**Background**

Growers of table-top strawberries in polytunnels cannot find enough pickers. They need a strawberry harvesting robot that drives itself down the aisle, cuts ripe fruit by the stem and packs it on board. We expect to build 10 a year.

We are a special-machinery builder with welding, machining and electrical assembly. Regional suppliers cover castings, mouldings, printed plastics, extrusions, sheet metal, springs, gears, circuit boards and coatings.

**Goals**

- Pick on both sides of the aisle: stems 500 to 650 mm from its middle, 1,200 to 1,400 mm above the ground.
- Work 600 mm of row at each stop, one berry every 10 s.
- Handle berries up to 50 g, 45 mm across and 50 mm long, without squeezing them.
- Carry two 400 x 300 mm crates and 20 kg of fruit.
- Run 8 hours on one charge at an average of 800 W, on a 48 V system.
- Drive at 0.5 m/s and turn on the spot on matting with friction up to 0.7.
- Cost at most 60,000 euros to produce.

**Constraints**

- Aisle 1,000 mm wide; machine at most 2,100 mm long and 2,900 mm high.
- Mass without fruit at most 450 kg; nothing lifted out by hand over 25 kg.
- Ground clearance 100 mm; slopes up to 10 degrees.
- The farm's 4.00-8 wheels, four M12 bolts on a 100 mm circle.
- Picking tool exchangeable at an ISO 9409-1-31.5-4-M5 face.
- Splashes, condensation and fertiliser water, but no pressure washing.
- People share the aisle: the machine must stop for anyone ahead or behind, and have a stop button on each flank that halts every motion, the cutter included.

---

**What the crop asks of the reach**

The farthest stem hangs 650 mm from the aisle's middle and 1,200 mm up. The tool must arrive level, or the berry will not hang into it. Tool and wrist take 203 mm of that reach.

A six-axis arm fixed on the deck would also have to cover 300 mm of row each way. From a shoulder 1,556 mm up it needs √(716² + 356²) = 800 mm to the cutter. A single lengthwise rail removes the row from that sum, but the two links must still span √(447² + 394²) = 596 mm.

I therefore carry the arm on two crossed slides. The cross slide moves the shoulder 165 mm to either side, so links of 275 and 270 mm suffice. With a level tool they reach 745 mm from the middle at 1,200 mm height and more higher up. The lengthwise stroke is 670 mm.

**A portal the arm can work through**

The slides need a frame that is open on both flanks, with the crates beneath. A portal stands on a low body, with a clear window 1,006 mm wide. The posts at its ends hold the cables, and the cabinet hangs on the rear of the body. Antenna and lamps sit on a mast.

The chassis takes the wheel loads, so it is welded from 40 x 40 x 3 mm steel tube. A welded portal would need machined seats to bring the two cross axes parallel, 1,088 mm apart. Sawn aluminium slot profile lets them be aligned and clamped, needs no tooling at ten a year, and serves the cost and mass limits. Laser-cut 2 mm aluminium sheets close it.

**Turning without steering**

Four steered wheels would need four more drives. I steer by wheel speed and keep the wheelbase, 640 mm, close to the 650 mm track. Loaded, each wheel carries 395 x 9.81 / 4 = 969 N, so friction is 678 N. About 0.70 of it opposes the drive: 0.70 x 678 x 0.205 = 97 Nm. A 900 mm wheelbase would ask 113 Nm. The gearmotor gives 110 Nm rated and 200 Nm peak, and at 180 deg/s it drives 0.64 m/s.

If two wheels carry everything, the outer hub bearing sees 1,940 x 64.5 / 43 = 2.9 kN. Turning is done with all four wheels down, where the sideways scrub of 483 N at the ground gives 99 / 0.043 = 2.3 kN; I add the two to be safe. A 6205 has a static rating of about 7.8 kN. In the 25 mm axle, taking only the 21 mm core beside the keyseat, bending is 125,000 / 909 = 138 MPa, under the 305 MPa yield of normalised C45. The axle turns under this load, so fatigue at the keyseat, with the drive torque added, must still be worked out before release.

The gearmotors lie back to back in boxes under the body and come out downward through a lid.

**Eight hours in pieces a person can lift**

800 W for 8 hours is 6.4 kWh. Three packs of 51.2 V and 40 Ah hold 6.1 kWh; four hold 8.2 kWh. Each weighs 19 kg and comes out through a side hatch. They sit on average 288 mm ahead of the wheelbase's middle, to balance the cabinet behind.

**Slides**

Both directions use bought toothed-belt axes and the same 400 W servo with 5:1 gear and brake. One servo drives both cross axes through a 10 mm shaft. Rated force is 300 N. The bridge and all it carries weigh about 21 kg, so 300 / 21 = 14 m/s² is available. The brake holds 1.3 x 5 / 0.0143 = 454 N, against 36 N on a 10 degree slope.

**Four joints, two sizes**

Shoulder and elbow turn about the vehicle's length. Swinging from one flank to the other would leave the tool upside down, so the forearm rolls 180 degrees each way. The wrist then levels the tool.

| Joint | Needed | Rated / peak |
|---|---|---|
| Shoulder | 6.6 kg x 9.81 x 0.35 m = 23 Nm | 24 / 54 Nm |
| Elbow | 3.55 kg taken at the wrist, 0.27 m: 9.4 Nm | 24 / 54 Nm |
| Roll, wrist | 0.85 kg taken at the cutter, 0.203 m: 1.7 Nm | 3.5 / 8 Nm |

The masses are estimates. Sharing two module sizes halves the different parts to make, which serves the cost aim. Each module is a turned aluminium housing around a bought frameless motor, strain wave gear with crossed roller bearing, brake and encoders. Links are milled from 6061. Covers are sintered nylon, because moulds would not pay at ten a year.

**Cutting without squeezing the fruit**

One sealed gearmotor closes two geared jaws. Silicone pads grip the stem, then two hardened blades above them shear it. At an estimated 15 N to cut and 11 N to grip, 61 mm from the pivots, both jaws together ask 2 x 26 x 0.061 = 3.2 Nm, under the 5 Nm peak. Holding alone asks 1.3 Nm of the 2.5 Nm rated. Ribbed fans under the jaws leave 52 mm for a 45 mm berry.

**Cables through a moving arm**

With all drives in the cabinet, eight joint leads would replace the two arm cables in the energy chain, making eleven. The 50 mm chain takes five lanes at 8.2 mm. Small drives therefore sit beside the joints, fed by one supply and one bus. Past the shoulder, the leads run through 9 and 8 mm hollow shafts.

**Stopping**

Two safety scanners watch ahead and behind, 150 mm above the ground. A cable hanging through the rear one's plane would leave a gap in its field, so the rear camera's lead runs at 230 mm, over the cables in its way. The stop buttons, on opposite flanks, brake all eleven axes and then open two contactors that feed every motor.

**Building and servicing it**

The chassis is welded, coated and given its wheel drives, batteries, deck and cabinet. Portal, cross axes and rail follow. Joints are built on the bench and joined from the shoulder outward. The head is set on the bench too and lifts off with two screws. Panels and crates come last.

**Check against the brief**

- Reach: met by geometry on both sides, 745 mm at the lowest stem against 650 mm. On the near flank the arm must pass under the synchronising shaft and round two hanging cameras, so reach at the ends of the stroke there is to be tested.
- Row per stop: 670 mm stroke. On the near flank the rolled wrist would meet the rear post about 15 mm before the end, which leaves 655 mm, with the same reservation.
- One berry in 10 s: to be tested.
- Berry size: met, with 52 mm inside the fans. Damage to fruit: to be tested.
- Crates: met, two stand side by side on the deck. 20 kg: load to be tested. One layer of 500 g punnets, four to a crate, is only 4 kg, so full crates must be exchanged along the way. The 20 kg of fruit is therefore missed: it would fill 20 / 2 = 10 crates. May crates be exchanged after every 4 kg? If not, room for all ten must be found before release.
- Running time: met on capacity, 8.2 kWh against 6.4.
- Speed: met, 0.64 m/s against 0.5. Turning: 97 Nm on average and an estimated 106 on the heaviest wheel, against 110; to be tested.
- Aisle of 1,000 mm: met. Width is 843 mm over the stop buttons, and the rail's servo reaches 455 mm from the middle at the end of its slide.
- Length 1,832 mm of 2,100 and height 2,578 mm of 2,900: met.
- Mass: estimated at 375 kg, to be weighed. Heaviest lift: met, 19 kg of 25.
- Clearance: met, 133 mm under the steel where 100 is asked; the cables hang higher.
- Slope: tipping is estimated at 20 degrees with the arm out; to be tested. Climbing 10 degrees: met, 395 x 9.81 x sin 10° x 0.205 / 4 = 34 Nm a wheel, against 110 rated.
- Wheels: met, 4.00-8 on four M12 bolts, 100 mm circle. Tool face: met, four M5 on 31.5 mm with a 20 mm pilot.
- Splashes, condensation, fertiliser water and stopping: to be tested.
- Cost: not costed; it must be added up against the 60,000 euros before release. Slot profile, shared joints and servos, laser-cut sheet and printed covers serve it.

Some weak spots stay open. The one that endangers people, the unguarded flanks, must go, and the cure be tested, before the robot is released to work near anyone. The shoulder has only 1 Nm in hand at full stretch, on estimated masses: the arm must be weighed, and lightened or given a larger joint if it asks more than 24 Nm. The flanks have no guard or bumper. Contact with body, slides or arm must stop every axis or do no harm, and the blades must be kept from fingers, perhaps at the cost of picking time. This need is missed: where contact is sensed, how hard slides and arm may push, and what shields the blades yet lets a stem in have still to be worked out. The model has none of these changes yet: nothing in it protects against contact or keeps fingers from the blades, and it has room for only two crates. The first battery must slide aft before it comes out. The head, folded right back, clears the forearm by an estimated 4 mm; this must be measured, and the wrist's 120 degrees cut if they touch.

design.py (build123d, millimetres) builds the pieces and their assembly, and ends with product, the parts list, where each made piece names the folder of its shop programs. Part 1 of 5:

FILE: design.py
"""Strawberry harvesting robot: a skid-steered carrier, a portal with a two-axis gantry, and a four-joint arm with a stem shear.

x runs along the vehicle from the middle of the wheelbase toward the cabinet, y across it, z up from the floor.
"""

import math
from functools import cache
from types import SimpleNamespace as Sizes

from build123d import *


X, Y, Z = Vector(1, 0, 0), Vector(0, 1, 0), Vector(0, 0, 1)
SIDES = (-1, 1)
CUT = Mode.SUBTRACT

# Fasteners
PITCH = {2.5: 0.45, 3: 0.5, 4: 0.7, 5: 0.8, 6: 1.0, 8: 1.25, 12: 1.75}
CLEAR = {2.5: 2.9, 3: 3.4, 4: 4.5, 5: 5.5, 6: 6.6, 8: 9, 12: 13.5}
CAP_HEAD = {2.5: (4.5, 2), 3: (5.5, 2.5), 4: (7, 3), 5: (8.5, 4), 6: (10, 5), 8: (13, 6)}  # head, key
BUTTON_HEAD = {3: (5.7, 1.65, 2), 4: (7.6, 2.2, 2.5), 5: (9.5, 2.75, 3), 6: (10.5, 3.3, 4), 8: (14, 4.4, 5)}  # head, height, key
LOCK_NUT = {4: (7, 3.2, 5), 5: (8, 4.7, 6.2), 8: (13, 6.8, 9.2), 20: (30, 18, 24)}  # across flats, hexagon, overall
CLINCH_NUT = {4: (5.4, 7.9, 2), 6: (8.7, 11, 4)}  # shank, body, height
RIVET_NUT = {5: (7, 5, 12), 6: (9, 6, 15)}  # hole, plain shank, length
LOCKED = {"Button screw": ("M3x8", "M4x8", "M5x12", "M5x16", "M8x12"), "Black screw": ("M5x16",), "Set screw": ("M3x6", "M4x10", "M5x6"), "Wheel bolt": ("M12x16",),
          "Cap screw": ("M2.5x4", "M2.5x5", "M2.5x14", "M3x12", "M4x12", "M5x16", "M6x12", "M6x20", "M8x30")}  # short grips, and screws in what turns
LEAD_IN = 0.5
SLIP, BOND, TIGHT, SEAT, SQUEEZE = 0.03, 0.04, 0.02, 0.01, 0.3  # on the diameter: a pilot, a bonded seat, a press fit, a bearing's seat, a rubber bush
DRIVE_FIT = 0.03  # on the diameter: a shaft that drives a bought hub with an H7 bore, as H7/r6
MAST_WAYS = {4: 8, -4.5: 7}  # the tower's and the antenna's cable: y, diameter
GROMMETS = {"Deck": (16, 1.5, {0: 5.5}), "Cover": (16, 2, {0: 5}), "Roof": (20, 2, MAST_WAYS), "Dome": (20, 8.5, MAST_WAYS)}  # hole, wall, ways
BEARINGS = {"6205": (25, 33.6, 52, 15), "6804": (20, 23.8, 32, 7), "6803": (17, 19.9, 26, 5),
            "6802": (15, 17.9, 24, 5), "6801": (12, 14.9, 21, 5), "6800": (10, 12.9, 19, 5), "686": (6, 8.2, 13, 5)}  # bore, inner ring, outside, width

# Chassis: welded square tube behind the panels
SHEET = 2
TUBE, TUBE_WALL, TUBE_R = 40, 3, 4
FRONT, REAR, BOTTOM, TOP, HALF = -787, 627, 270, 875, 398
POST_X = (FRONT + TUBE / 2, REAR - TUBE / 2)
RAIL_Y, LOW_RAIL_Y = HALF - TUBE / 2, 225
LOW_Z, HINGE_RAIL_Z, HIGH_Z = BOTTOM + TUBE / 2, 495, TOP - TUBE / 2
RAIL_SPAN = (FRONT + TUBE, REAR - TUBE)
FOOT_X = POST_X[1]  # the portal is bolted down this far to each side of the middle
CHEEK_T, AXLE_BOX_X, UNDERSIDE = 6, (105, 470), 140
CHEEK_Y = LOW_RAIL_Y + TUBE / 2
MIDDLE_BOX_W, MIDDLE_BOX_DRAINS, RESISTOR = 106, (17, 14), (60, 220, 30)
PAN_OPENING, PAN_LID, PAN_SCREWS = (110, 410), (160, 460), (68, 170)  # the gearmotors come out downward
TRAY_SCREW_X, TRAY_SLOT_X, TRAY_SLOT = (-700, 470), 535, (70, 360)
BATTERY, BATTERY_X, BATTERY_FEET = (200, 340, 220), (-600, -392, -184, 24), 70  # four packs of 19 kg, set forward against the cabinet's weight
BATTERY_PLUG = Sizes(y=80, thread=32, socket=12, d=44, height=48)
DECK_T, DECK_SCREW_X, DECK_CLAMP, CAMERA_HOLE = 1.5, (-700, -300, 160), (40, 36, 3), (375, -245)
RISER_X, RISER_Y, RISER_SLOT, LOOM_Z = 567, 120, (34, 130), 815  # the looms run under the deck, clear of a battery that is lifted out
RISERS = {"Front": {"front stop": 70, "front camera": 90, "tower": 110, "antenna": 140},  # the cables in each post, and their y
          "Rear": {"cross servo": 68, "rail servo": 86, "arm bus": 105, "arm supply": 118, "head camera": 131, "jaws": 144, "earth": 157, "rear stop": 177}}
DECK_Z = TOP + DECK_T
SCANNER = Sizes(size=(76, 80, 60), window=(70, 34), plane=150, screws=(50, 205), socket=22)  # between each pair of tyres

# Wheels: 4.00-8 on four bolts; along the axle, 0 is the cheek's outer face
WHEELBASE, TYRE_D, TYRE_W, RIM_D, BEAD_D, LUGS = 640, 410, 105, 226, 203, 20
TRACK = 650
AXLE_Z, WHEEL_Z = TYRE_D / 2, TRACK / 2 - CHEEK_Y - CHEEK_T
WHEEL_CIRCLE, VALVE_ANGLES = 100, (93, 176)
HUB = Sizes(d=125, back=60, flange=(77, 89), nose=96, pilot=52)
HUB_HOUSING = Sizes(d=66, flange_d=118, flange=10, length=63, lip=44, circle=100, bearings=(2, 45), spigot=(62, 5.5))
CIRCLIP = Sizes(groove=55, width=2.15, t=2, back=4.7, lug=6.7)  # DIN 472 52 x 2
WHEEL_MOTOR = Sizes(gear=95, length=215, socket=(170, 205))
AXLE = Sizes(d=25, collar=31, ends=(-42, 122), shoulder=94, thread=20, pitch=1.5, keys=(-23, 76.5),
             relief=(17.6, 3))
KEY = Sizes(w=8, h=7, length=32, seat=4)  # DIN 6885 A
KEYWAY = (KEY.w + 0.02, AXLE.d / 2 + KEY.h - KEY.seat + 0.3)  # in the hubs: width, and top from the axis

# Lower panels and hatches
ARCH_R, ARCH_Z = 212, 200
HATCH_X, HATCH_Z, SEAM = -589, 515, 1
HINGE_X, LOCK_X, LOCK_Z, LOCK_D = (-495, 0, 495), (-186, 224), 821, 16
CAM_RAMPS = {"Hatch": (4, 1.5), "Door": (12, 5)}  # run, rise
HATCH_HINGE = Sizes(width=32, leaf=30, reach=HATCH_Z - HINGE_RAIL_Z, screw=5, rise=6)
DOOR_HINGE = Sizes(width=50, leaf=19, reach=11, screw=4, rise=6)
BRIGHT_SCREWS = [(POST_X[0], LOW_Z), (POST_X[0], HIGH_Z), (0, LOW_Z), (POST_X[1], LOW_Z)]
BLACK_SCREWS = [(-FOOT_X, HIGH_Z), (-FOOT_X, HINGE_RAIL_Z), (POST_X[1], HINGE_RAIL_Z)]

# Cabinet
CABINET_T, CABINET_FACE, CABINET_LIP, DOOR_X = 1.5, 910, 25, (912, 932)
CABINET_HALF, CABINET_MID = HALF + SHEET, (BOTTOM + TOP) / 2
CABINET_BOLT_Z, DOOR_HINGE_Z, DOOR_LOCK_Y = (380, 780), (380, 765), -350
ISOLATOR, SELECTOR, ISOLATOR_AT, SELECTOR_AT, SWITCH_HOLE = 88, 52, (-250, 578), (-250, 752), 22.3
MOUNT_L, MOUNT_PLATE, MOUNT_Y, MOUNT_Z = 20, (680, 500, 5), 310, (350, 810)
MOUNT_X = REAR + CABINET_T + MOUNT_L
ENTRY_X, ENTRY, ENTRY_PITCH = 820, (60, 520, 12), 22
TRUNKS = {  # the cables that leave the cabinet, in the order of their grommets, with their diameters
    "jaws": 8, "front near wheel": 11, "rear near wheel": 11, "rear camera": 5, "front far wheel": 11, "rear far wheel": 11, "front camera": 5,
    "cross servo": 11, "rail servo": 11, "head camera": 8, "arm bus": 8, "resistor": 8, "earth": 4, "front stop": 6, "rear stop": 6,
    "front scanner": 6, "rear scanner": 6, "arm supply": 8, "tower": 8, "antenna": 7, "front battery": 13, "rear battery": 13}
EAR, EAR_T = 16, 3
DEVICES = {  # width, height, depth, places (y, z) on the mounting plate
    "Vision computer": (210, 130, 75, [(-180, 720)]),
    "Motion controller": (110, 100, 70, [(0, 720)]),
    "Safety controller": (90, 100, 110, [(105, 720)]),
    "Network switch": (50, 110, 90, [(180, 720)]),
    "Converter": (60, 120, 115, [(255, 720)]),
    "Twin servo drive": (70, 140, 120, [(-250, 520), (-160, 520), (-70, 520)]),
    "Jaw servo drive": (44, 110, 90, [(-314, 520)]),
    "Brake chopper": (50, 110, 80, [(20, 520)]),
    "Contactor": (60, 70, 70, [(105, 520), (185, 520)]),
    "Main fuse": (50, 90, 45, [(260, 520)]),
    "Terminal strip": (500, 40, 45, [(0, 385)]),
}

# Portal: slot 8 profiles behind the sheets
PROFILE, SLOT, SLOT_LIP, SLOT_FLOOR, CORE, CORE_TAP, PROFILE_VOID = 40, 8.2, 4.3, 12, 6.8, 28, 5.5
PORTAL_X, PORTAL_HALF, PORTAL_TOP = (-786, 899), 280, 2070
OUTER_X = (PORTAL_X[0] + SHEET + PROFILE / 2, PORTAL_X[1] - SHEET - PROFILE / 2)
INNER_X, UPRIGHT_Y = 527, PORTAL_HALF - SHEET - PROFILE / 2
POST_FACE = INNER_X - PROFILE / 2
SILL_Z, LEDGE_Z, ROOF_RAIL_Z = DECK_Z + PROFILE / 2, 1510, 2016
ROOF_Z, TIE_Z = ROOF_RAIL_Z + PROFILE, ROOF_RAIL_Z + PROFILE / 2
SILL_TIE_X, ROOF_TIE_X = (-720, 800), (-693, 56, 830)
WINDOW, WINDOW_TOP, WINDOW_CHAMFER, WINDOW_WIDE, FAR_WINDOW = 503, 1843, (40, 70), 588, (-540, 604)
MOTOR_CUT, BLOCK_CUT = (826, 1557, 1655), (-603, 1572, 1619)  # far end, bottom, top
POST_SCREW_Z, ROOF_SCREWS, COVER_SCREW_Z, FACE_CORNER, KNOB = 1132, 5, (1070, 1450), 25, 22
RAIL_CORE_Z, RAIL_CORE_TAP = ROOF_RAIL_Z - PROFILE / 2, 12
BRACE = Sizes(t=3, r=4, width=129, run=120, rise=150, back=42, foot=33, foot_screw=18, screws=(70, 128), rail=(104, 56), stop=72)
BRACE_X = POST_FACE - SHEET
STOP_BOX, STOP_SCREWS = (80, 80, 22, 55), 28  # width, length, base, overall height
STOP_ARCH = Sizes(r=32, top=42, t=3, knock_out=20)

# Mast
MAST_X, MAST_TOP, DOME_X, CONDUIT_X = ROOF_TIE_X[0], 2166, -679, -660
DOME = Sizes(d=258, bowl=250, t=2.5, waist=50, lap=6, height=105, base=166, base_t=6, crown=80, pillars=54, antenna=(0, -56), vents=125)
DOME_DRAINS, RECEIVER = (140, 8), Sizes(d=48, foot=(20, 6), height=24)  # circle, diameter
AERIAL_X, AERIAL = (-728, -636), (26, 130)
TOWER = Sizes(d=65, foot=10, pole=23, neck=89, base=29, lamp=56, cap=15)

# Crates: Euro footprint 400 x 300
CRATE, CRATE_RIM, CRATE_POST, CRATE_WALL, CRATE_X = (304, 400, 122), 44, 32, 3, (6, 325)
PUNNET, PUNNET_AT = (132, 170, 78), (69, 86)
GUIDE, GUIDE_X, GUIDE_SCREWS = (160, 20, 12), (6, 397), 60
DIVIDER_W = 12  # in the gap between the crates

# Gantry: belt axes, measured from the middle of the axis at the height of its pulleys
TEETH, BELT_PITCH, BELT_W, BELT_T = 18, 5, 25, 1.5  # AT5
PULLEY_D = TEETH * BELT_PITCH / math.pi - BELT_T
CROSS_X, CROSS_Z, RAIL_Z = 544, 1593, 1660
BRIDGE_Y, CARRIAGE_X = -50, 21
CROSS = Sizes(half=255, width=80, body=(-23, 17), head=70, head_w=80, head_z=(-23, 23), pulley=290, carriage=110,
              screws=((313,), 20), grip=32, travel=(-165, 165))
RAIL = Sizes(half=504, width=74, body=(-17, 18), head=86, head_w=104, head_z=(-37, 32), pulley=560, carriage=188,
             screws=((516, 572), 34), grip=61, travel=(-330, 340))
BEAM_Z, BEAM_CAP = LEDGE_Z + PROFILE, 4
BEAM_HALF = CROSS.half + CROSS.head - BEAM_CAP
SYNC_D, SYNC_FLAT, COUPLING_X, COUPLING = 10, (4.5, 12), 477, (30, 15, 4)  # flat: height, length; coupling: diameter, hub, spider
ADAPTER, SERVO = 47, Sizes(square=60, circle=70, pilot=50, flange=8, gear=(50, 44), motor=(71, 191), shaft=(14, 24), key=5)
CARRIAGE = Sizes(z=(-28, 37), y=(-45, 48), screws=(76, 30), hood=(70, 22), hood_size=(176, 70, 40), plate=10)
CHAIN = Sizes(r=90, h=46, w=50, pitch=46, wall=1.5, y=85, fixed=449, bend=-236, moving=110, screws=14)
TROUGH = Sizes(half=524, top=21, drop=40, width=64, screw_x=514, screw_z=(-10, 6))
CHAIN_POST = Sizes(x=95, width=30, t=4, r=5, foot=-42, screws=((-8, -33), (8, -33), (0, 28)))
LOOP_INSET = 60  # the hanging loops reach the bridge this far inboard of their lanes, clear of the far ledge
COVER_HOLE = (90, 1432)  # the front camera's cable
CAMERA, CAMERA_ARMS = (90, 25, 25), {"long": (80, 72), "short": (24, 105)}  # arms: reach, drop
CAMERA_Y = {"long": -215, "short": -263}  # the arms' screws: both stems hang outboard of the shoulder's travel

# Joint modules, along the output from the housing's front face
LARGE = Sizes(name="Large", d=79, circle=71, screw=4, tap=14, flange=8, nose=63, nose_end=36, out_d=46, out_z=39, out_screw=5,
              out_circle=32, out_tap=12, dowel=4, pilot=48, cup=43, wave=18, front="6804", rear="6803", tail="6801",
              stator=60, gap=38, rotor=22, stack=20, room=66, brake=50, brake_l=11, brake_circle=42, cap_screw=3,
              cap_circle=72.5, cap_tap=11, tube=9, ratio=100, lead=4)
SMALL = Sizes(name="Small", d=58, circle=51, screw=3, tap=8, flange=6, nose=44, nose_end=21, out_d=34, out_z=24, out_screw=3,
              out_circle=24, out_tap=7.5, dowel=3, pilot=36, cup=30, wave=15, front="6803", rear="6802", tail="6800",
              stator=44, gap=28, rotor=19, stack=14, room=47, brake=36, brake_l=10, brake_circle=30.5, cap_screw=2.5,
              cap_circle=52.5, cap_tap=8, tube=8, ratio=50, lead=3)
RECESS, LID, SHIELD_FLOOR, SPIGOT, O_RING, TUBE_STOP = 1.5, 3, 7, 5, 1.5, 2.5
SIGNAL_LEAD, GROMMET_WALL, LEAD_ANGLES = 3, 1, (330, 210)  # the motor's lead and the encoders' leave each joint apart
RING_GAP = 1  # the least between a lead and the output encoder's turning ring
for m in (LARGE, SMALL):
    m.wall = -4.5 - BEARINGS[m.front][3]
    m.motor = (m.wall - 2 - m.stack, m.wall - 2)
    m.floor = m.motor[0] - 2
    m.brake_z = (m.floor - SHIELD_FLOOR - m.brake_l, m.floor - SHIELD_FLOOR)
    m.reader = m.brake_z[0] - 6
    m.back = m.reader - 6.5
    m.end = m.back - 2 * LID
    m.cup_bore = m.room - 4
    m.groove = m.cup_bore - 2.5
    m.cup_end = m.out_z - m.out_tap - 3
    m.shaft, m.hub = BEARINGS[m.tail][0], BEARINGS[m.rear][0] - 1
    m.out_ring = m.brake_circle - 8
    m.plug_r = max((BEARINGS[m.tail][2] + m.groove) / 4 - 1, (m.out_ring + m.lead) / 2 + RING_GAP)
    m.lead_r = (m.brake + m.cup_bore) / 4
    m.leads = (m.lead, SIGNAL_LEAD)
    m.bush, m.mouth = m.tube + 3, BEARINGS[m.tail][2] - 3
DRIVE_CAP = Sizes(length=45, bore=66, floor=5, screw_hole=3.8, plugs=(242, 298), plug_z=27)
PLUG_SEAT = Sizes(d=23, depth=1.2)  # a spot face, on which an angled plug's hexagon bears and its O-ring seals
BOARD = Sizes(size=(56, 38), t=1.6, r=5, holes=(24.5, 15.5), rise=10, drive=(35, 30), pad=0.5, plug=17.5,
              sockets={"feed": -21, "onward": 0, "joint": 21})

# Arm
SHOULDER_Z, SHOULDER_X, BRACKET_T, BRACKET_D, BRACKET_FOOT = 1556, -27, 15, 84, (43, 14)
UPPER_ARM, ELBOW_X, DROOP = 275, 50, 5
FOREARM, ROLL_X, WRIST_X, PLATE = 270, 127, 16, 8
WRIST_BASE, NECK, FLANGE_Y, FLANGE_W = 58, 40, 80, 44  # folded back, the head swings round clear of the forearm
ROLL_Y = FOREARM - WRIST_BASE + RECESS - SMALL.out_z
LINK = Sizes(head=75, t=10, block=(-68, -52), half=28, rib=6, rib_x=40, board=-135, cable=(40, 12))
LINK_X = (SHOULDER_X + LARGE.out_z - RECESS, ELBOW_X + LARGE.flange)  # the head's and the web's inner faces
FORE_X = ELBOW_X + LARGE.out_z - RECESS
FORE = Sizes(end=ROLL_Y + SMALL.flange + PLATE, half=34, edge=33, corner=24, boards=(43, 87), bosses=(115, 28), joint=26)
WALL, BARREL_D, BARREL_X, BARREL_SEAM = 2.5, 108, (-41, 163), 72
COVER_LAP = Sizes(width=3, t=1.1, play=0.3, drain=(-10, 4))
UPPER_ROWS = [(-UPPER_ARM, -41, 81, 54, 16, 53), (-120, -41, 81, 54, 16, 53), (-68, 8, 81, 41, 4, 24)]  # z, x0, x1, half width, radii
COVER_SCREWS = [(47, -134, 39), (10, -UPPER_ARM, 50.5)]  # x, z, and the head's distance from the middle
CAP_WEDGE, CAP_VENTS, CAP_SCREW_Y = ((81, -35), (35, 41)), (-41, -52, -63), 14
CAP_ENTRY, FEED_THROUGH = ((65, 0), (75, -17)), Sizes(d=10, length=10, seat=10.3)
WRIST_COVER = Sizes(d=68, end=-68, corner=16, screw_y=-42)
TOOL_FLANGE = Sizes(circle=31.5, screw=5, pilot=20, depth=4, pin=5, bore=12)  # ISO 9409-1-31.5-4-M5

# Picking head, from the middle of the tool flange
HEAD = Sizes(half=28, adapter=9, screws=23, dowels=17, length=78, deck=(16, 21), boss=(17, 20, -2), lid=(14, 43), lid_screws=(22, 20), lid_grip=11)
GEARMOTOR = Sizes(x=(-3, 27), y=(26, 74), height=38, screws=[(x, y) for x in (1, 23) for y in (32, 44)], boss=22, shaft=10, plug=(38, -5))
GEAR = Sizes(module=1, teeth=24, width=6, backlash=0.05, bore=6, pins=13, pin=2, screw=2.5)
PIVOT_X, PIVOT_Y = GEAR.module * GEAR.teeth / 2, 62
PIVOT = Sizes(flange=(19, 4), collar=(8, 0.9), rim=(15, 1.1), spring=(9, 0.75), groove=(7.2, 1.6))  # diameter, height; rim: the bearings' flange
GEAR_Z = HEAD.deck[1] + PIVOT.rim[1] + PIVOT.collar[1] + PIVOT.flange[1]
JAW_Z, SPINDLE_END = GEAR_Z + GEAR.width, HEAD.boss[2] - PIVOT.rim[1] - PIVOT.spring[1]
JAW = Sizes(t=4, root=10, length=72, inner=-9.5, outer=1, screw_x=-4.5, screws=(52, 66), fan_screws=(30, 40), stem=61, open=6, most=11)
OVERLAP = 0.9  # of each blade past the middle when shut; backlash and bearings take 0.3 of the pair's 1.8
BLADE = Sizes(t=0.9, y=(46, 72), edge=-PIVOT_X - OVERLAP, angle=17, shim=1)
PAD = Sizes(t=3, edge=-PIVOT_X - 0.5, nose=16, hole=5.2)
FAN = Sizes(r=29, neck=(10, 17), waist=36, tip=21, depth=66, t=3, ribs=(-70, -45, -20, 5, 30), rib=16, plate=4, heel=26)
HEAD_CAMERA = Sizes(size=(42, 23, 42), seat=(35, 49), tilt=30, screws=10, grip=2.5, plug=20)
HEAD_PLUG = Sizes(d=11, elbow=16, tail=22)


# Places and features that all pieces use

def at(x=0, y=0, z=0, up=Z, along=None):
    """A place whose z axis points along up; a screw there has its head on that side."""
    if along is None:
        along = Y if abs(up.X) > 0.9 else X
    return Location(Plane((x, y, z), along, up))


def bolt_circle(circle, count, z=0, start=0, up=Z):
    return [Rot(0, 0, start + k * 360 / count) * at(circle / 2, 0, z, up) for k in range(count)]


def within(frame, places):
    return [frame * place for place in places]


def about(size, middle=0):
    return middle - size / 2, middle + size / 2


def block(xs, ys, zs, mode=Mode.ADD, r=0):
    """A box between the given faces, with upright corners of radius r."""
    with BuildSketch(Plane.XY.offset(min(zs))) as plan:
        with Locations((sum(xs) / 2, sum(ys) / 2)):
            if r:
                RectangleRounded(abs(xs[1] - xs[0]), abs(ys[1] - ys[0]), r)
            else:
                Rectangle(abs(xs[1] - xs[0]), abs(ys[1] - ys[0]))
    extrude(plan.sketch, abs(zs[1] - zs[0]), mode=mode)


def rods(places, d, zs, mode=Mode.ADD):
    """A cylinder along the z axis of each place."""
    with Locations(*[place * Pos(0, 0, sum(zs) / 2) for place in places]):
        Cylinder(d / 2, abs(zs[1] - zs[0]), mode=mode)


def disc(d, zs, mode=Mode.ADD):
    rods([Pos()], d, zs, mode)


def holes(places, d, depth):
    rods(places, d, (-depth, 0), CUT)


def tapped(places, size, depth):
    """Blind threads, with the core hole three pitches deeper."""
    holes(places, size, depth)
    holes(places, size - PITCH[size], depth + 3 * PITCH[size])


def hexagon(flats, zs, mode=Mode.ADD):
    with BuildSketch(Plane.XY.offset(min(zs))) as plan:
        RegularPolygon(flats / 2, 6, major_radius=False)
    extrude(plan.sketch, abs(zs[1] - zs[0]), mode=mode)


def outline(plane, corners):
    """A face on the plane; a corner is (u, v), or (u, v, radius) if it is round."""
    with BuildSketch() as plan:
        Polygon(*[corner[:2] for corner in corners], align=None)
        for u, v, r in (corner for corner in corners if corner[2:] and corner[2]):
            fillet(plan.vertices().sort_by_distance((u, v, 0))[0], r)
    return plane * plan.face()


def prism(plane, corners, depth, mode=Mode.ADD):
    extrude(outline(plane, corners), depth, dir=plane.z_dir, mode=mode)


def turned(profile, mode=Mode.ADD):
    """A body of revolution about z from corners (diameter, z); a third number is a chamfer there."""
    points = [Vector(d / 2, z) for d, z, *_ in profile]
    corners = []
    for k, (point, (_, _, *bevel)) in enumerate(zip(points, profile)):
        beside = (points[k - 1], points[(k + 1) % len(points)])
        corners += [point + (other - point).normalized() * bevel[0] for other in beside] if bevel else [point]
    revolve(outline(Plane.XZ, [(c.X, c.Y) for c in corners]), Axis.Z, mode=mode)


def folded(plane, line, t, width, r=None):
    """Sheet that follows the line, on its left, with right-angled bends of inside radius r, or else t."""
    r = r or t
    points = [Vector(*point) for point in line]
    ways = [(b - a).normalized() for a, b in zip(points, points[1:])]
    left = [Vector(-way.Y, way.X) * t for way in ways]
    near, far = [(points[0], 0)], [(points[0] + left[0], 0)]
    for k, point in enumerate(points[1:-1]):
        turns_left = ways[k].cross(ways[k + 1]).Z > 0
        near.append((point, r + t if turns_left else r))
        far.append((point + left[k] + left[k + 1], r if turns_left else r + t))
    edge = [*near, (points[-1], 0), (points[-1] + left[-1], 0), *far[::-1]]
    prism(plane, [(p.X, p.Y, radius) for p, radius in edge], width)


def across_x(x):
    """The plane with u = y and v = z, facing +x."""
    return Plane((x, 0, 0), Y, X)


def across_y(y):
    """The plane with u = x and v = z, facing -y."""
    return Plane((0, y, 0), X, -Y)


# Standard parts

@cache
def make_cap_screw(size, length):
    head, key = CAP_HEAD[size]
    with BuildPart() as screw:
        turned([(0, -length), (size, -length, size / 10), (size, 0), (head, 0), (head, size, size / 10), (0, size)])
        hexagon(key, (0.45 * size, size), CUT)
    return screw.part


@cache
def make_button_screw(size, length):
    head, height, key = BUTTON_HEAD[size]
    with BuildPart() as screw:
        turned([(0, -length), (size, -length, size / 10), (size, 0), (head, 0), (head, 0.15 * height), (0.8 * head, 0.65 * height),
                (1.3 * key, height), (0, height)])
        hexagon(key, (0.3 * height, height), CUT)
    return screw.part


@cache
def make_tapping_screw(size, length):
    with BuildPart() as screw:
        turned([(0, -length), (0.6, -length), (size, 0.8 * size - length), (size, 0), (1.9 * size, 0), (1.9 * size, 0.45 * size),
                (1.25 * size, 0.8 * size), (0, 0.8 * size)])
        for xs, ys in ((size, size / 4), (size / 4, size)):
            block(about(xs), about(ys), (0.3 * size, size), CUT)
    return screw.part


@cache
def make_set_screw(size, length):
    with BuildPart() as screw:
        turned([(0, -length), (size, -length, size / 10), (size, 0), (0, 0)])
        hexagon(size / 2, (-size / 2, 0), CUT)
    return screw.part


def make_wheel_bolt():
    with BuildPart() as bolt:
        turned([(0, -16), (12, -16, 1), (12, 0), (0, 0)])
        hexagon(18, (0, 7.5))
    return bolt.part


@cache
def make_lock_nut(size):
    flats, height, overall = LOCK_NUT[size]
    with BuildPart() as nut:
        hexagon(flats, (0, height))
        disc(0.9 * flats, (height, overall))
        disc(size, (0, overall), CUT)
    return nut.part


@cache
def make_rivet_nut(size):
    """As it goes into its hole: the small countersunk head and the bulge behind the wall are left off"""
    hole, plain, length = RIVET_NUT[size]
    with BuildPart() as nut:
        turned([(size + 0.4, 0), (hole + 0.08, 0), (hole + 0.08, -length, 0.4), (size, -length), (size, -plain), (size + 0.4, -plain)])
    return nut.part


@cache
def make_thin_nut(size, flats):
    with BuildPart() as nut:
        hexagon(flats, (0, size / 2))
        disc(size, (0, size / 2), CUT)
    return nut.part


def make_clinch_nut(size):
    shank, body, height = CLINCH_NUT[size]
    with BuildPart() as nut:
        turned([(size, -0.9), (shank, -0.9), (shank, 0), (body, 0), (body, height), (size, height)])
    return nut.part


@cache
def make_slot_nut(size):
    """A hammer nut for slot 8, under the lips of a slot that runs along x in the face z = 0.

    Its two square corners stop it after a quarter turn, and a sprung plunger on the slot's floor keeps it in place in an upright slot.
    """
    x, y, underside = 3.9, 9.6, -SLOT_LIP - 3.7
    with BuildPart() as nut:
        prism(Plane.XY.offset(underside), [(x, -y), (x, y, 5), (-x, y), (-x, -y, 5)], -SLOT_LIP - underside)
        disc(2 * x, (-SLOT_LIP, -1.3))
        rods([at(0, 5)], 2.5, (-SLOT_FLOOR, underside))
        disc(size, (-SLOT_FLOOR, 0), CUT)
    return nut.part


@cache
def make_dowel(d, length):
    with BuildPart() as pin:
        turned([(0, 0), (d, 0, d / 10), (d, length, d / 10), (0, length)])
    return pin.part


@cache
def make_ring(bore, outside, width):
    with BuildPart() as ring:
        turned([(bore, 0), (outside, 0), (outside, width), (bore, width)])
    return ring.part


def make_inner_ring(number):
    bore, race, _, width = BEARINGS[number]
    return make_ring(bore, race, width)


@cache
def make_outer_ring(number):
    """With its balls and seals, which stand back from the faces."""
    _, race, outside, width = BEARINGS[number]
    seals = outside - (outside - race) / 2
    with BuildPart() as ring:
        turned([(race + 0.1, 0.3), (seals, 0.3), (seals, 0), (outside, 0), (outside, width), (seals, width), (seals, width - 0.3),
                (race + 0.1, width - 0.3)])
    return ring.part


def make_grommet(where):
    hole, wall, ways = GROMMETS[where]
    with BuildPart() as grommet:
        turned([(0, -1.2), (hole + 2.5, -1.2, 0.6), (hole + 2.5, 0), (hole + SQUEEZE, 0), (hole + SQUEEZE, wall), (hole + 3, wall),
                (hole + 3, wall + 1.5, 0.8), (0, wall + 1.5)])
        for y, d in ways.items():
            rods([at(0, y)], d, (-2, wall + 2), CUT)
    return grommet.part


def slot_grommet(size, wall):
    """Rubber that fills a slot in a sheet, with a lip on each face."""
    for lip, zs in ((1.25, (-1.2, 0)), (0, (0, wall)), (1.5, (wall, wall + 1.5))):
        block(about(size[0] + 2 * lip), about(size[1] + 2 * lip), zs, r=12 + lip)


@cache
def make_bush(bore, hole, length):
    """A rubber sleeve, squeezed into its hole, with its flange on z = 0."""
    with BuildPart() as bush:
        turned([(bore, -length), (hole + SQUEEZE, -length, 0.4), (hole + SQUEEZE, 0), (hole + 2.5, 0), (hole + 2.5, 0.8), (bore, 0.8)])
    return bush.part


def make_cable_gland():
    with BuildPart() as gland:
        disc(12, (-7, 0))
        hexagon(15, (0, 4))
        disc(14, (4, 9))
        disc(6.2, (-7, 9), CUT)
    return gland.part


@cache
def make_pillar(size, flats, length, stud):
    """A hexagon spacer with a stud below and a thread above."""
    with BuildPart() as pillar:
        hexagon(flats, (0, length))
        disc(size, (-stud, 0))
        disc(size, (length - 3 * size, length), CUT)
    return pillar.part


# Chassis

def square_tube(plane, span):
    with BuildSketch(plane.offset(span[0])) as section:
        RectangleRounded(TUBE, TUBE, TUBE_R)
        RectangleRounded(TUBE - 2 * TUBE_WALL, TUBE - 2 * TUBE_WALL, TUBE_R - TUBE_WALL, mode=CUT)
    extrude(section.sketch, span[1] - span[0])


def battery_feet():
    return [(x + side * BATTERY_FEET) for x in BATTERY_X for side in SIDES]


def deck_fixings():
    return *DECK_SCREW_X, *about(2 * (BRACE_X - BRACE.foot_screw))


def make_front_post():
    with BuildPart() as post:
        square_tube(Plane.XY, (BOTTOM, TOP))
        holes([at(*(way * TUBE / 2 + Z * z), up=way) for way in (-X, -Y) for z in (LOW_Z, HIGH_Z)], RIVET_NUT[5][0], TUBE_WALL)
    return post.part


def make_rear_post():
    with BuildPart() as post:
        square_tube(Plane.XY, (BOTTOM, TOP))
        holes([at(0, side * TUBE / 2, z, Y * side) for side in SIDES for z in (LOW_Z, HINGE_RAIL_Z)], RIVET_NUT[5][0], TUBE_WALL)  # it serves on either side
        holes([at(TUBE / 2, 0, z, X) for z in CABINET_BOLT_Z], CLEAR[6], TUBE_WALL)
        holes([at(-TUBE / 2, 0, z, -X) for z in CABINET_BOLT_Z], 12, TUBE_WALL)  # for the heads
    return post.part


def make_middle_post():
    with BuildPart() as post:
        square_tube(Plane.XY, (BOTTOM, HINGE_RAIL_Z - TUBE / 2))
        holes([at(0, -TUBE / 2, LOW_Z, -Y)], RIVET_NUT[5][0], TUBE_WALL)
    return post.part


def make_top_rail():
    with BuildPart() as rail:
        square_tube(Plane.YZ, RAIL_SPAN)
        holes([at(-FOOT_X, side * TUBE / 2, 0, Y * side) for side in SIDES], RIVET_NUT[5][0], TUBE_WALL)
        holes([at(x, 0, TUBE / 2) for x in deck_fixings()], RIVET_NUT[5][0], TUBE_WALL)
    return rail.part


def make_hinge_rail():
    with BuildPart() as rail:
        square_tube(Plane.YZ, RAIL_SPAN)
        holes([at(x, -TUBE / 2, 0, -Y) for x in (-FOOT_X, *HINGE_X)], RIVET_NUT[5][0], TUBE_WALL)
    return rail.part


def make_low_rail():
    with BuildPart() as rail:
        square_tube(Plane.YZ, RAIL_SPAN)
        holes([at(x, 0, TUBE / 2) for x in TRAY_SCREW_X], RIVET_NUT[5][0], TUBE_WALL)
        holes([at(x, 0, TUBE / 2) for x in battery_feet()], RIVET_NUT[6][0], TUBE_WALL)
    return rail.part


def make_cross_tube():
    """All six are drilled alike, for the portal's bolts; the spare holes vent them."""
    with BuildPart() as tube:
        square_tube(Plane.ZX, about(2 * (HALF - TUBE)))
        holes([at(0, side * UPRIGHT_Y, TUBE / 2) for side in SIDES], CLEAR[8], TUBE_WALL)
        holes([at(0, side * UPRIGHT_Y, -TUBE / 2, -Z) for side in SIDES], 22, TUBE_WALL)  # for the nuts
    return tube.part


def make_cheek():
    """Around the axle; x points away from the middle of the vehicle."""
    with BuildPart() as cheek:
        block([x - WHEELBASE / 2 for x in AXLE_BOX_X], (UNDERSIDE - AXLE_Z, LOW_Z - AXLE_Z), (0, CHEEK_T), r=2 * SHEET)
        disc(HUB_HOUSING.spigot[0] + 1, (0, CHEEK_T), CUT)
        holes(bolt_circle(HUB_HOUSING.circle, 4, CHEEK_T, 45), CLEAR[8], CHEEK_T)
    return cheek.part


def pan_screws(z):
    return [at(side * PAN_SCREWS[0], k * PAN_SCREWS[1], z, -Z) for side in SIDES for k in (-1, 0, 1)]


def scanner_screws(x):
    """Heights are from the underside of the axle pan."""
    y, z = SCANNER.screws
    return [at(x, side * y, z - UNDERSIDE, X) for side in SIDES]


def make_axle_pan():
    (x0, x1), axle = about(AXLE_BOX_X[1] - AXLE_BOX_X[0]), (WHEELBASE - sum(AXLE_BOX_X)) / 2
    with BuildPart() as pan:
        folded(across_y(CHEEK_Y), [(x0, BOTTOM - UNDERSIDE), (x0, 0), (x1, 0), (x1, BOTTOM - UNDERSIDE)], SHEET, 2 * CHEEK_Y)
        block(about(PAN_OPENING[0], axle), about(PAN_OPENING[1]), (0, SHEET), CUT, r=12)
        holes(within(Pos(axle), pan_screws(0)) + scanner_screws(x1), RIVET_NUT[5][0], SHEET)
    return pan.part


def make_axle_pan_lid():
    with BuildPart() as lid:
        block(*map(about, PAN_LID), (0, SHEET), r=10)
        holes(pan_screws(0), CLEAR[6], SHEET)
        disc(12, (0, SHEET), CUT)  # drain
    return lid.part


def resistor_screws(z):
    return [at(0, side * (RESISTOR[1] + EAR) / 2, z) for side in SIDES]


def make_middle_box():
    half = CHEEK_Y + SHEET
    with BuildPart() as box:
        folded(across_x(-MIDDLE_BOX_W / 2), [(-half, LOW_Z - UNDERSIDE), (-half, 0), (half, 0), (half, LOW_Z - UNDERSIDE)], SHEET, MIDDLE_BOX_W)
        holes(resistor_screws(SHEET), CLEAR[4], SHEET)
        x, z = MIDDLE_BOX_DRAINS
        holes([at(end * x, side * half, z, Y * side) for end in SIDES for side in SIDES], 6, SHEET)
    return box.part


def make_braking_resistor():
    width, length, height = RESISTOR
    with BuildPart() as resistor:
        block(about(width), about(length), (0, height))
        block(about(width / 2), about(length + 2 * EAR), (0, EAR_T))
        holes(resistor_screws(EAR_T), CLEAR[4], EAR_T)
    return resistor.part


def make_battery_tray():
    with BuildPart() as tray:
        block((RAIL_SPAN[0] + TUBE, RAIL_SPAN[1]), about(2 * CHEEK_Y), (0, SHEET), r=5)
        block(about(TRAY_SLOT[0], TRAY_SLOT_X), about(TRAY_SLOT[1]), (0, SHEET), CUT, r=12)
        holes([at(x, side * LOW_RAIL_Y, SHEET) for x in TRAY_SCREW_X for side in SIDES], CLEAR[5], SHEET)
        holes([at(x, side * LOW_RAIL_Y, SHEET) for x in battery_feet() for side in SIDES], CLEAR[6], SHEET)
    return tray.part


def make_edge_trim():
    with BuildPart() as trim:
        slot_grommet(TRAY_SLOT, SHEET)
        block(*[about(size - 4) for size in TRAY_SLOT], (-2, SHEET + 2), CUT, r=10)
    return trim.part


def make_cable_transit(post):
    with BuildPart() as transit:
        slot_grommet(RISER_SLOT, DECK_T)
        for name, y in RISERS[post].items():
            rods([at(0, y - RISER_Y)], TRUNKS[name], (-2, DECK_T + 2), CUT)
    return transit.part


def make_battery():
    """A sealed pack: the body round it is open below, and keeps off only sun and splashes."""
    length, width, height = BATTERY
    with BuildPart() as pack:
        block(about(length), about(width), (0, height), r=12)
        for side in SIDES:
            block(about(TUBE, side * BATTERY_FEET), about(2 * CHEEK_Y), (0, 4))
            block(about(140), about(24, side * (width / 2 - 30)), (height, height + 22), r=6)  # a handle behind each hatch
            block(about(110), about(24, side * (width / 2 - 30)), (height, height + 12), CUT)
        rods([at(0, BATTERY_PLUG.y, height)], BATTERY_PLUG.thread, (0, BATTERY_PLUG.socket))  # keyed socket: two poles and a pilot contact
        rods([at(0, -BATTERY_PLUG.y, height)], 36, (0, 20))  # charging socket, behind the near hatch
        holes([at(x * BATTERY_FEET, y * LOW_RAIL_Y, 4) for x in SIDES for y in SIDES], CLEAR[6], 4)
    return pack.part


def make_battery_plug():
    """It holds the pack's fuse, so that no length of cable is unfused."""
    p = BATTERY_PLUG
    with BuildPart() as plug:
        turned([(p.thread, 0), (p.d, 0, 1), (p.d, p.height, 3), (0, p.height), (0, p.socket + 2), (p.thread, p.socket + 2)])
    return plug.part


def make_scanner():
    """Hung with its window downward on the axle pan's outer wall, x = 0; heights are from the pan's underside."""
    (depth, width, height), (d, eye), low = SCANNER.size, SCANNER.window, SCANNER.plane - UNDERSIDE - 12
    with BuildPart() as scanner:
        block((0, depth), about(width), (low + eye, low + eye + height), r=6)
        block((0, EAR_T), about(2 * SCANNER.screws[0] + EAR), about(24, SCANNER.screws[1] - UNDERSIDE))
        rods([at(depth / 2)], d, (low, low + eye))
        holes(scanner_screws(EAR_T), CLEAR[5], EAR_T)
    return scanner.part


def guide_places():
    return [Pos(x, side * (CRATE[1] + GUIDE[1] + 4) / 2) for side in SIDES for x in GUIDE_X]


def end_guide_places():
    """They hold the crates when the vehicle brakes"""
    return [Pos(x + side * (CRATE[0] + GUIDE[1] + 4) / 2) * Rot(0, 0, 90) for side, x in zip(SIDES, CRATE_X)]


def divider_place():
    return Pos(sum(CRATE_X) / 2) * Rot(0, 0, 90)


def guide_screws(guides):
    return [guide * at(side * GUIDE_SCREWS, 0, 0, -Z) for guide in guides for side in SIDES]


def make_deck():
    with BuildPart() as deck:
        block((FRONT - SHEET, REAR), about(2 * CABINET_HALF), (0, DECK_T), r=2)
        holes([at(x, side * RAIL_Y, DECK_T) for x in deck_fixings() for side in SIDES], CLEAR[5], DECK_T)
        holes([at(x * FOOT_X, y * UPRIGHT_Y, DECK_T) for x in SIDES for y in SIDES], CLEAR[8] + 1, DECK_T)
        holes(guide_screws([*guide_places(), *end_guide_places(), divider_place()]), CLEAR[5], DECK_T)
        for x in (CONDUIT_X, RISER_X):  # cables to both posts
            block(about(RISER_SLOT[0], x), about(RISER_SLOT[1], RISER_Y), (0, DECK_T), CUT, r=12)
        holes([at(*CAMERA_HOLE, DECK_T)], GROMMETS["Deck"][0], DECK_T)  # camera cable
    return deck.part


def make_deck_clamp():
    length, width, t = DECK_CLAMP
    with BuildPart() as clamp:
        block(about(length), about(width), (0, t), r=3)
        disc(CLEAR[5], (0, t), CUT)
    return clamp.part


def guide_bar(width):
    with BuildPart() as guide:
        block(about(GUIDE[0]), about(width), (0, GUIDE[2]))
        holes([at(side * GUIDE_SCREWS, 0, GUIDE[2]) for side in SIDES], 5, GUIDE[2])
    return guide.part


def make_crate_guide():
    return guide_bar(GUIDE[1])


def make_crate_divider():
    return guide_bar(DIVIDER_W)


def make_crate():
    length, width, height = CRATE
    with BuildPart() as crate:
        block(about(length), about(width), (0, height), r=8)
        block(about(length - 2 * CRATE_WALL), about(width - 2 * CRATE_WALL), (CRATE_WALL, height), CUT, r=5)
        x, y = length / 2 - CRATE_POST, width / 2 - CRATE_POST
        prism(across_y(width), [(-x, CRATE_RIM, 6), (x, CRATE_RIM, 6), (x, height), (-x, height)], 2 * width, CUT)
        prism(across_x(-length), [(-y, CRATE_RIM, 6), (y, CRATE_RIM, 6), (y, height), (-y, height)], 2 * length, CUT)
        lattice = [(side * 88 + 15 * k, 16 + 9 * j) for side in SIDES for k, j in ((-1, 0), (0, 0), (1, 0), (-0.5, 1), (0.5, 1), (-0.5, -1), (0.5, -1))]
        with Locations(*[Pos(u, 0, v) * Rot(0, 45, 0) for u, v in lattice]):
            Box(6, 2 * width, 6, mode=CUT)
        with Locations(*[(u * (x + 13), v * width / 2, z) for u in SIDES for v in SIDES for z in range(16, height - 8, 19)]):
            Box(18, CRATE_WALL, 15, mode=CUT)  # the posts' ribs stand between these pockets
    return crate.part


def make_punnet():
    length, width, height = PUNNET
    with BuildPart() as punnet:
        for inset, mode in ((0, Mode.ADD), (1.2, CUT)):
            with BuildSketch(Plane.XY.offset(inset)):
                RectangleRounded(length - 24 - 2 * inset, width - 24 - 2 * inset, 8 - inset)
            with BuildSketch(Plane.XY.offset(height)):
                RectangleRounded(length - 2 * inset, width - 2 * inset, 10 - inset)
            loft(mode=mode)
    return punnet.part


# Lower panels, hatches, hinges and locks

def make_side_panel():
    with BuildPart() as panel:
        prism(across_y(0), [(FRONT - SHEET, BOTTOM, 2), (REAR - SEAM, BOTTOM, 2), (REAR - SEAM, HATCH_Z - SEAM, 2),
                            (HATCH_X - SEAM, HATCH_Z - SEAM, 1), (HATCH_X - SEAM, TOP, 2), (FRONT - SHEET, TOP, 2)], SHEET)
        holes([at(side * WHEELBASE / 2, 0, ARCH_Z, Y) for side in SIDES], 2 * ARCH_R, SHEET)
        screws = BRIGHT_SCREWS + BLACK_SCREWS + [(x, HINGE_RAIL_Z) for x in HINGE_X]
        holes([at(x, 0, z, Y) for x, z in screws], CLEAR[6], SHEET)
    return panel.part


def make_hatch():
    x0, x1, z0, z1 = HATCH_X + SEAM, REAR - SEAM, HATCH_Z + SEAM, TOP - SEAM
    with BuildPart() as hatch:
        prism(across_y(0), [(x0, z0, 2), (x1, z0, 2), (x1, z1, 2), (x0, z1, 2)], SHEET)
        holes([at(x, 0, HATCH_Z + HATCH_HINGE.reach, Y) for x in HINGE_X], CLEAR[5], SHEET)
        holes([at(x, 0, LOCK_Z, Y) for x in LOCK_X], LOCK_D + 0.3, SHEET)
    return hatch.part


def front_screws(x):
    return [at(x, side * RAIL_Y, z, -X) for side in SIDES for z in (LOW_Z, HIGH_Z)]


def make_front_panel():
    with BuildPart() as panel:
        prism(across_x(-SHEET), [(-HALF, BOTTOM, 2), (HALF, BOTTOM, 2), (HALF, TOP, 2), (-HALF, TOP, 2)], SHEET)
        holes(front_screws(-SHEET), CLEAR[6], SHEET)
    return panel.part


def make_hinge_leaf(hinge, side):
    """The pin lies along x, z points away from the panel; the leaf at -y carries the pin, the one at +y the middle knuckle."""
    middle, knuckle = hinge.width / 2, 2 * hinge.rise - 1
    with BuildPart() as leaf:
        block(about(hinge.width), (side * 1, side * hinge.leaf), (-hinge.rise, 0), r=2)
        rods([at(up=X)], knuckle, about(hinge.width))
        if side < 0:
            rods([at(up=X)], knuckle + 0.6, about(middle + 0.4), CUT)
            rods([at(up=X)], 5, about(hinge.width))
        else:
            for end in SIDES:
                rods([at(up=X)], knuckle + 0.6, (end * middle / 2, end * hinge.width), CUT)
            rods([at(up=X)], 5.1, about(hinge.width), CUT)
        holes([at(0, side * hinge.reach)], BUTTON_HEAD[hinge.screw][0] + 0.7, 3)
        holes([at(0, side * hinge.reach)], CLEAR[hinge.screw], hinge.rise)
    return leaf.part


def lock_grip(which):
    """From the face that the lock sits on to the face that its cam bears on: the hatch's has play for the welded tube and the paint, the door's seal takes up its own."""
    return {"Hatch": SHEET + TUBE + 0.8, "Door": DOOR_X[1] - CABINET_FACE + CABINET_T + 0.1}[which]


def make_lock_case(which):
    with BuildPart() as case:
        turned([(10, 1 - lock_grip(which)), (LOCK_D, 1 - lock_grip(which)), (LOCK_D, 0), (22, 0), (22, 3, 1), (10, 3)])
    return case.part


def make_lock_barrel(which):
    with BuildPart() as barrel:
        disc(9.9, (-lock_grip(which), 3))
        block(about(6), about(6), (-lock_grip(which) - 3, -lock_grip(which)))
        block(about(1.5), about(7), (-2, 3), CUT)
    return barrel.part


def make_lock_cam(which):
    """Its wings are ramps: they catch the frame with the panel ajar, and draw it in."""
    (run, rise), land = CAM_RAMPS[which], 3
    face = [(-land - run, -rise), (-land, 0), (land, 0), (land + run, -rise)]
    with BuildPart() as cam:
        block(about(14), (-7, 12), (-3, 0), r=5)
        prism(across_y(38), [*face, *[(x, z - 3) for x, z in face[::-1]]], 30)
        block(about(6), about(6), (-3, 0), CUT)
    return cam.part


# Wheels and their drives

def make_tyre():
    bead, flange, crown, half = BEAD_D / 2, RIM_D / 2, TYRE_D / 2, TYRE_W / 2
    wall = [(bead, 38, 0), (flange + 2, 38, 0), (flange + 22, half, 40), (crown - 9, half, 16)]
    room = [(bead, 29, 0), (flange + 5, 29, 0), (flange + 25, half - 6, 30), (crown - 20, half - 6, 14)]
    with BuildPart() as tyre:
        for side, top, mode in ((wall, crown, Mode.ADD), (room, crown - 16, CUT)):
            section = [*side, (top, 14, 100), (top, -14, 100), *[(r, -z, fillet_r) for r, z, fillet_r in side[::-1]]]
            revolve(outline(Plane.XZ, section), Axis.Z, mode=mode)
        with Locations(*[Rot(0, 0, (2 * k + (side > 0)) * 180 / LUGS) * Pos(crown + 2, 0, side * 40) * Rot(side * 20, -side * 14, 0)
                         for k in range(LUGS) for side in SIDES]):
            Box(26, 20, 76, mode=CUT)
    return tyre.part


def make_rim():
    disc_z = HUB.flange[1] - WHEEL_Z
    outside = [(RIM_D, 44), (RIM_D, 38), (BEAD_D, 38), (BEAD_D, 24), (182, 12)]
    inside = [(177, 13), (197, 26), (197, 38), (203, 41), (RIM_D - 8, 41), (RIM_D - 5, 44)]
    with BuildPart() as rim:
        turned([*outside, *[(d, -z) for d, z in outside[::-1]], *[(d, -z) for d, z in inside[::-1]], *inside])
        turned([(HUB.pilot + 0.2, disc_z), (134, disc_z), (160, disc_z - 10), (179, disc_z - 10), (179, disc_z - 7), (162, disc_z - 7),
                (136, disc_z + 3), (HUB.pilot + 0.2, disc_z + 3)])
        holes(bolt_circle(WHEEL_CIRCLE, 4, disc_z + 3, 45), CLEAR[12], 3)
    return rim.part


def make_valve():
    with BuildPart() as valve:
        turned([(0, 0), (14, 0), (14, 4), (9, 12), (9, 28, 1), (0, 28)])
    return valve.part


def make_hub_housing():
    """Its spigot passes the cheek and takes the gearmotor's pilot in the bearings' own bore."""
    h, seat, c = HUB_HOUSING, BEARINGS["6205"][2], CIRCLIP
    spigot, reach = h.spigot
    with BuildPart() as housing:
        turned([(seat, -reach, LEAD_IN), (spigot, -reach, LEAD_IN), (spigot, 0), (h.flange_d, 0, 1), (h.flange_d, h.flange, 1), (h.d, h.flange, 2),
                (h.d, h.length, 1), (h.lip, h.length, LEAD_IN), (h.lip, HUB.back), (seat, HUB.back), (seat, c.width), (c.groove, c.width),
                (c.groove, 0), (seat, 0)])
        holes(bolt_circle(h.circle, 4, h.flange, 45), CLEAR[8], h.flange)
    return housing.part


def make_circlip():
    c, r = CIRCLIP, CIRCLIP.groove / 2
    with BuildPart() as clip:
        disc(c.groove, (0, c.t))
        rods([at(1)], c.groove - 2 * (c.back - 1), (0, c.t), CUT)
        lugs = [Rot(0, 0, side * 22) * at(r - c.lug / 2 - 0.3, 0, c.t) for side in SIDES]
        rods(lugs, c.lug - 0.6, (-c.t, 0))
        block((0, r), about(14), (0, c.t), CUT)
        holes(lugs, 2.5, c.t)
    return clip.part


def make_axle():
    a, collar = AXLE, HUB_HOUSING.bearings[0]
    relief, width = a.relief
    with BuildPart() as axle:
        turned([(0, a.ends[0]), (a.d - SLIP, a.ends[0], 1), (a.d - SLIP, -collar), (a.collar, -collar, LEAD_IN), (a.collar, collar, LEAD_IN),
                (a.d + SEAT, collar), (a.d + SEAT, HUB.back), (a.d - SLIP, HUB.back), (a.d - SLIP, a.shoulder, LEAD_IN), (relief, a.shoulder),
                (relief, a.shoulder + width), (a.thread, a.shoulder + width), (a.thread, a.ends[1], 1.2), (0, a.ends[1])])
        with BuildSketch(across_x(a.d / 2 - KEY.seat)):
            with Locations(*[(0, z) for z in a.keys]):
                SlotOverall(KEY.length, KEY.w, rotation=90)
        extrude(amount=KEY.h, mode=CUT)
    return axle.part


def make_key():
    with BuildPart() as key:
        with BuildSketch(across_x(AXLE.d / 2 - KEY.seat)):
            SlotOverall(KEY.length, KEY.w, rotation=90)
        extrude(amount=KEY.h)
    return key.part


def keyway(zs):
    block((0, KEYWAY[1]), about(KEYWAY[0]), zs, CUT)


def spacer_sleeve(bore, outside):
    length = HUB_HOUSING.bearings[1] - HUB_HOUSING.bearings[0] - BEARINGS["6205"][3]
    with BuildPart() as sleeve:
        turned([(bore, 0, 0.3), (outside, 0, 0.3), (outside, length, 0.3), (bore, length, 0.3)])
    return sleeve.part


def make_inner_spacer():
    return spacer_sleeve(AXLE.d + 0.2, AXLE.collar)


def make_outer_spacer():
    """Faced to suit its housing, so that the outer rings have under 0.1 of end float between lip and circlip."""
    return spacer_sleeve(HUB_HOUSING.lip + 2, BEARINGS["6205"][2] - 0.2)

def make_wheel_hub():
    h, bore = HUB, AXLE.d
    with BuildPart() as hub:
        turned([(bore, h.back, LEAD_IN), (33.5, h.back), (36, h.back + 1.25), (36, h.back + 6), (h.pilot, h.back + 6, 1), (h.pilot, h.flange[0], 2),
                (h.d, h.flange[0], 1), (h.d, h.flange[1], 1), (h.pilot, h.flange[1]), (h.pilot, h.nose, 1), (bore, h.nose, LEAD_IN)])
        holes(bolt_circle(WHEEL_CIRCLE, 4, h.flange[1], 45), 12, h.flange[1] - h.flange[0])
        keyway((h.back, h.nose))
    return hub.part


def make_wheel_gearmotor():
    """Its pilot enters the hub housing by 4, which keeps its output sleeve in line with the axle."""
    face, seat, m = -CHEEK_T, BEARINGS["6205"][2], WHEEL_MOTOR
    with BuildPart() as case:
        block(about(90), about(90), (face - 20, face), r=8)
        disc(86, (face - m.gear, face - 20))
        block(about(60), about(60), (face - m.length, face - m.gear), r=8)
        block(about(26), (30, 48), [face - z for z in m.socket], r=3)  # hybrid socket
        disc(seat - SLIP, (face, -1))
        disc(HUB_HOUSING.lip + 2, (-4, 0), CUT)
        disc(40.2, (AXLE.ends[0] - 4.1, 0), CUT)
        disc(56.2, (-40.1, -25.9), CUT)
        holes(bolt_circle(HUB_HOUSING.circle, 4, face, 45), 8, 18)
    return case.part


def make_wheel_gearmotor_output():
    with BuildPart() as sleeve:
        disc(40, (AXLE.ends[0] - 4, -4))
        disc(56, (-40, -26))
        disc(AXLE.d, (AXLE.ends[0] - 1, -4), CUT)
        keyway((AXLE.ends[0] - 1, -4))
    return sleeve.part


# Cabinet

def cabinet_bolts(x, up):
    return [at(x, side * RAIL_Y, z, up) for side in SIDES for z in CABINET_BOLT_Z]


def rubber_mounts(x, up):
    return [at(x, side * MOUNT_Y, z, up) for side in SIDES for z in MOUNT_Z]


def door_hinges():
    return [at((CABINET_FACE + DOOR_X[0]) / 2, CABINET_HALF + DOOR_HINGE.rise, z, Y, Z) for z in DOOR_HINGE_Z]


def door_hinge_screws(side):
    return [hinge * at(0, side * DOOR_HINGE.reach, -DOOR_HINGE.rise) for hinge in door_hinges()]


def make_cabinet_shell():
    x0, x1, y, lip = REAR, CABINET_FACE, CABINET_HALF, CABINET_HALF - CABINET_LIP
    with BuildPart() as shell:
        folded(Plane.XY.offset(BOTTOM + CABINET_T), [(x1, lip), (x1, y), (x0, y), (x0, -y), (x1, -y), (x1, -lip)], CABINET_T, TOP - BOTTOM - 2 * CABINET_T)
        holes(cabinet_bolts(REAR, -X), CLINCH_NUT[6][0], CABINET_T)
        holes(rubber_mounts(REAR, -X), CLEAR[6], CABINET_T)
        holes(door_hinge_screws(-1), CLINCH_NUT[4][0], CABINET_T)
    return shell.part


def cabinet_end():
    """A plate with the door's sealing lip folded up between two reliefs."""
    t, lip = CABINET_T, CABINET_HALF - CABINET_LIP - 0.5
    block((REAR, CABINET_FACE), about(2 * CABINET_HALF), (0, t), r=2 * t)
    block((CABINET_FACE - 3 * t, CABINET_FACE), about(2 * (lip + 2)), (0, t), CUT)
    folded(across_y(lip), [(CABINET_FACE - 20, 0), (CABINET_FACE, 0), (CABINET_FACE, CABINET_LIP)], t, 2 * lip)


def make_cabinet_top():
    with BuildPart() as top:
        cabinet_end()
    return top.part


def entry_ways():
    return {name: (k - (len(TRUNKS) - 1) / 2) * ENTRY_PITCH for k, name in enumerate(TRUNKS)}


def entry_screws(z, up=Z):
    return [at(ENTRY_X + x * (ENTRY[0] / 2 - 7), y * (ENTRY[1] / 2 - 7), z, up) for x in SIDES for y in SIDES]


def make_cabinet_floor():
    with BuildPart() as floor:
        cabinet_end()
        block(about(ENTRY[0] - 26, ENTRY_X), about(ENTRY[1] - 40), (0, CABINET_T), CUT, r=8)
        holes(entry_screws(CABINET_T), CLEAR[4], CABINET_T)
    return floor.part


def make_cable_entry():
    with BuildPart() as entry:
        block(about(ENTRY[0], ENTRY_X), about(ENTRY[1]), (0, ENTRY[2]), r=6)
        for name, y in entry_ways().items():
            holes([at(ENTRY_X, y, ENTRY[2])], TRUNKS[name] + 0.5, ENTRY[2])
        holes(entry_screws(0, -Z), 4, ENTRY[2])
    return entry.part


def make_cabinet_door():
    t, (x0, x1), y, z0, z1 = CABINET_T, DOOR_X, CABINET_HALF, BOTTOM + 2, TOP - 2
    with BuildPart() as door:
        folded(Plane.XY.offset(z0 + 3 * t), [(x0, -y), (x1, -y), (x1, y), (x0, y)], t, z1 - z0 - 6 * t)
        folded(across_y(y - 3 * t), [(x0, z0), (x1, z0), (x1, z1), (x0, z1)], t, 2 * y - 6 * t)
        holes([at(x1, *spot, X) for spot in (ISOLATOR_AT, SELECTOR_AT)], SWITCH_HOLE, t)
        holes([at(x1, DOOR_LOCK_Y, CABINET_MID, X)], LOCK_D + 0.3, t)
        holes(door_hinge_screws(1), CLEAR[4], t)
    return door.part


def make_door_seal():
    """Drawn as it is squeezed between the door and the lips, by 3.5 of its 24"""
    with BuildPart() as seal:
        for inset, mode in ((12, Mode.ADD), (22, CUT)):
            y, z0, z1 = CABINET_HALF - inset, BOTTOM + inset, TOP - inset
            prism(across_x(CABINET_FACE), [(u, v, 30 - inset) for u, v in ((-y, z0), (y, z0), (y, z1), (-y, z1))], DOOR_X[1] - CABINET_T - CABINET_FACE, mode)
    return seal.part


def device_screws(name, z):
    return [at(0, side * (DEVICES[name][1] + EAR) / 2, z) for side in SIDES]


def device_places(name):
    return [at(MOUNT_X + MOUNT_PLATE[2], y, z, X) for y, z in DEVICES[name][3]]


def make_mounting_plate():
    (width, height, t), middle = MOUNT_PLATE, sum(MOUNT_Z) / 2
    (y0, y1), (z0, z1) = about(width), about(height, middle)
    with BuildPart() as plate:
        prism(across_x(MOUNT_X), [(y0, z0, 5), (y1, z0, 5), (y1, z1, 5), (y0, z1, 5)], t)
        holes(rubber_mounts(MOUNT_X, -X), CLEAR[6], t)
        holes([place * screw for name in DEVICES for place in device_places(name) for screw in device_screws(name, 0)], 4, t)
    return plate.part


def make_rubber_mount():
    with BuildPart() as mount:
        disc(25, (0, MOUNT_L))
        holes([at(z=MOUNT_L), at(up=-Z)], 6, 9)
    return mount.part


def make_device(name):
    """A cased unit with two ears, a plug rail along its lower edge, and ribs on the front."""
    width, height, depth, _ = DEVICES[name]
    with BuildPart() as device:
        block(about(width), about(height), (0, depth), r=3)
        block(about(24), about(height + 2 * EAR), (0, EAR_T), r=3)
        block(about(width - 10), (-height / 2, 14 - height / 2), (depth - 12, depth), CUT)
        with Locations((0, 10, depth)), GridLocations(width / 5, 0, 4, 1):
            Box(width / 12, height - 30, 6, mode=CUT)
        holes(device_screws(name, EAR_T), CLEAR[4], EAR_T)
    return device.part


def make_switch_front(square):
    """The plate outside the door, on a threaded collar."""
    with BuildPart() as front:
        block(about(square), about(square), (0, 20), r=6)
        disc(22, (-14, 0))
        disc(8, (-14, 20), CUT)
    return front.part


def make_switch_handle(square):
    with BuildPart() as handle:
        disc(7.9, (-14, 20.2))
        disc(0.7 * square, (20.2, 24))
        block(about(16), (-square / 2, square / 8), (24, 24 + square / 5), r=4)
    return handle.part


def make_switch_block(square):
    """The contacts behind the door, screwed onto the collar."""
    with BuildPart() as contacts:
        block(about(0.8 * square), about(0.8 * square), (-70, -CABINET_T), r=4)
        disc(22, (-16, 0), CUT)
    return contacts.part


# Portal

def profile_section(cells=1):
    """Slot 8 profile, 40 x 40 or, with two cells along u, 80 x 40."""
    half, cores = PROFILE / 2, [(k - (cells - 1) / 2) * PROFILE for k in range(cells)]
    flank = [(SLOT / 2, half), (SLOT / 2, half - SLOT_LIP), (10, half - SLOT_LIP), (10, 11.4), (6.6, half - SLOT_FLOOR)]
    slots = [Location((u, 0), turn) for u in cores for turn in (0, 180)] + [Location((cores[0], 0), 90), Location((cores[-1], 0), -90)]
    with BuildSketch() as section:
        RectangleRounded(cells * PROFILE, PROFILE, 4)
        with Locations(*slots):
            Polygon(*[(-u, v) for u, v in flank], *flank[::-1], align=None, mode=CUT)
        with Locations(*[(u, 0) for u in cores]):
            Circle(CORE / 2, mode=CUT)
        with GridLocations(cells * PROFILE - 10, PROFILE - 10, 2, 2):
            Circle(PROFILE_VOID / 2, mode=CUT)
        if cells == 2:
            void = [(7.7, -17.5), (7.7, -10.7), (12, -6.6), (12, 6.6), (7.7, 10.7), (7.7, 17.5)]
            Polygon(*void, *[(-u, -v) for u, v in void], align=None, mode=CUT)
    return section.sketch
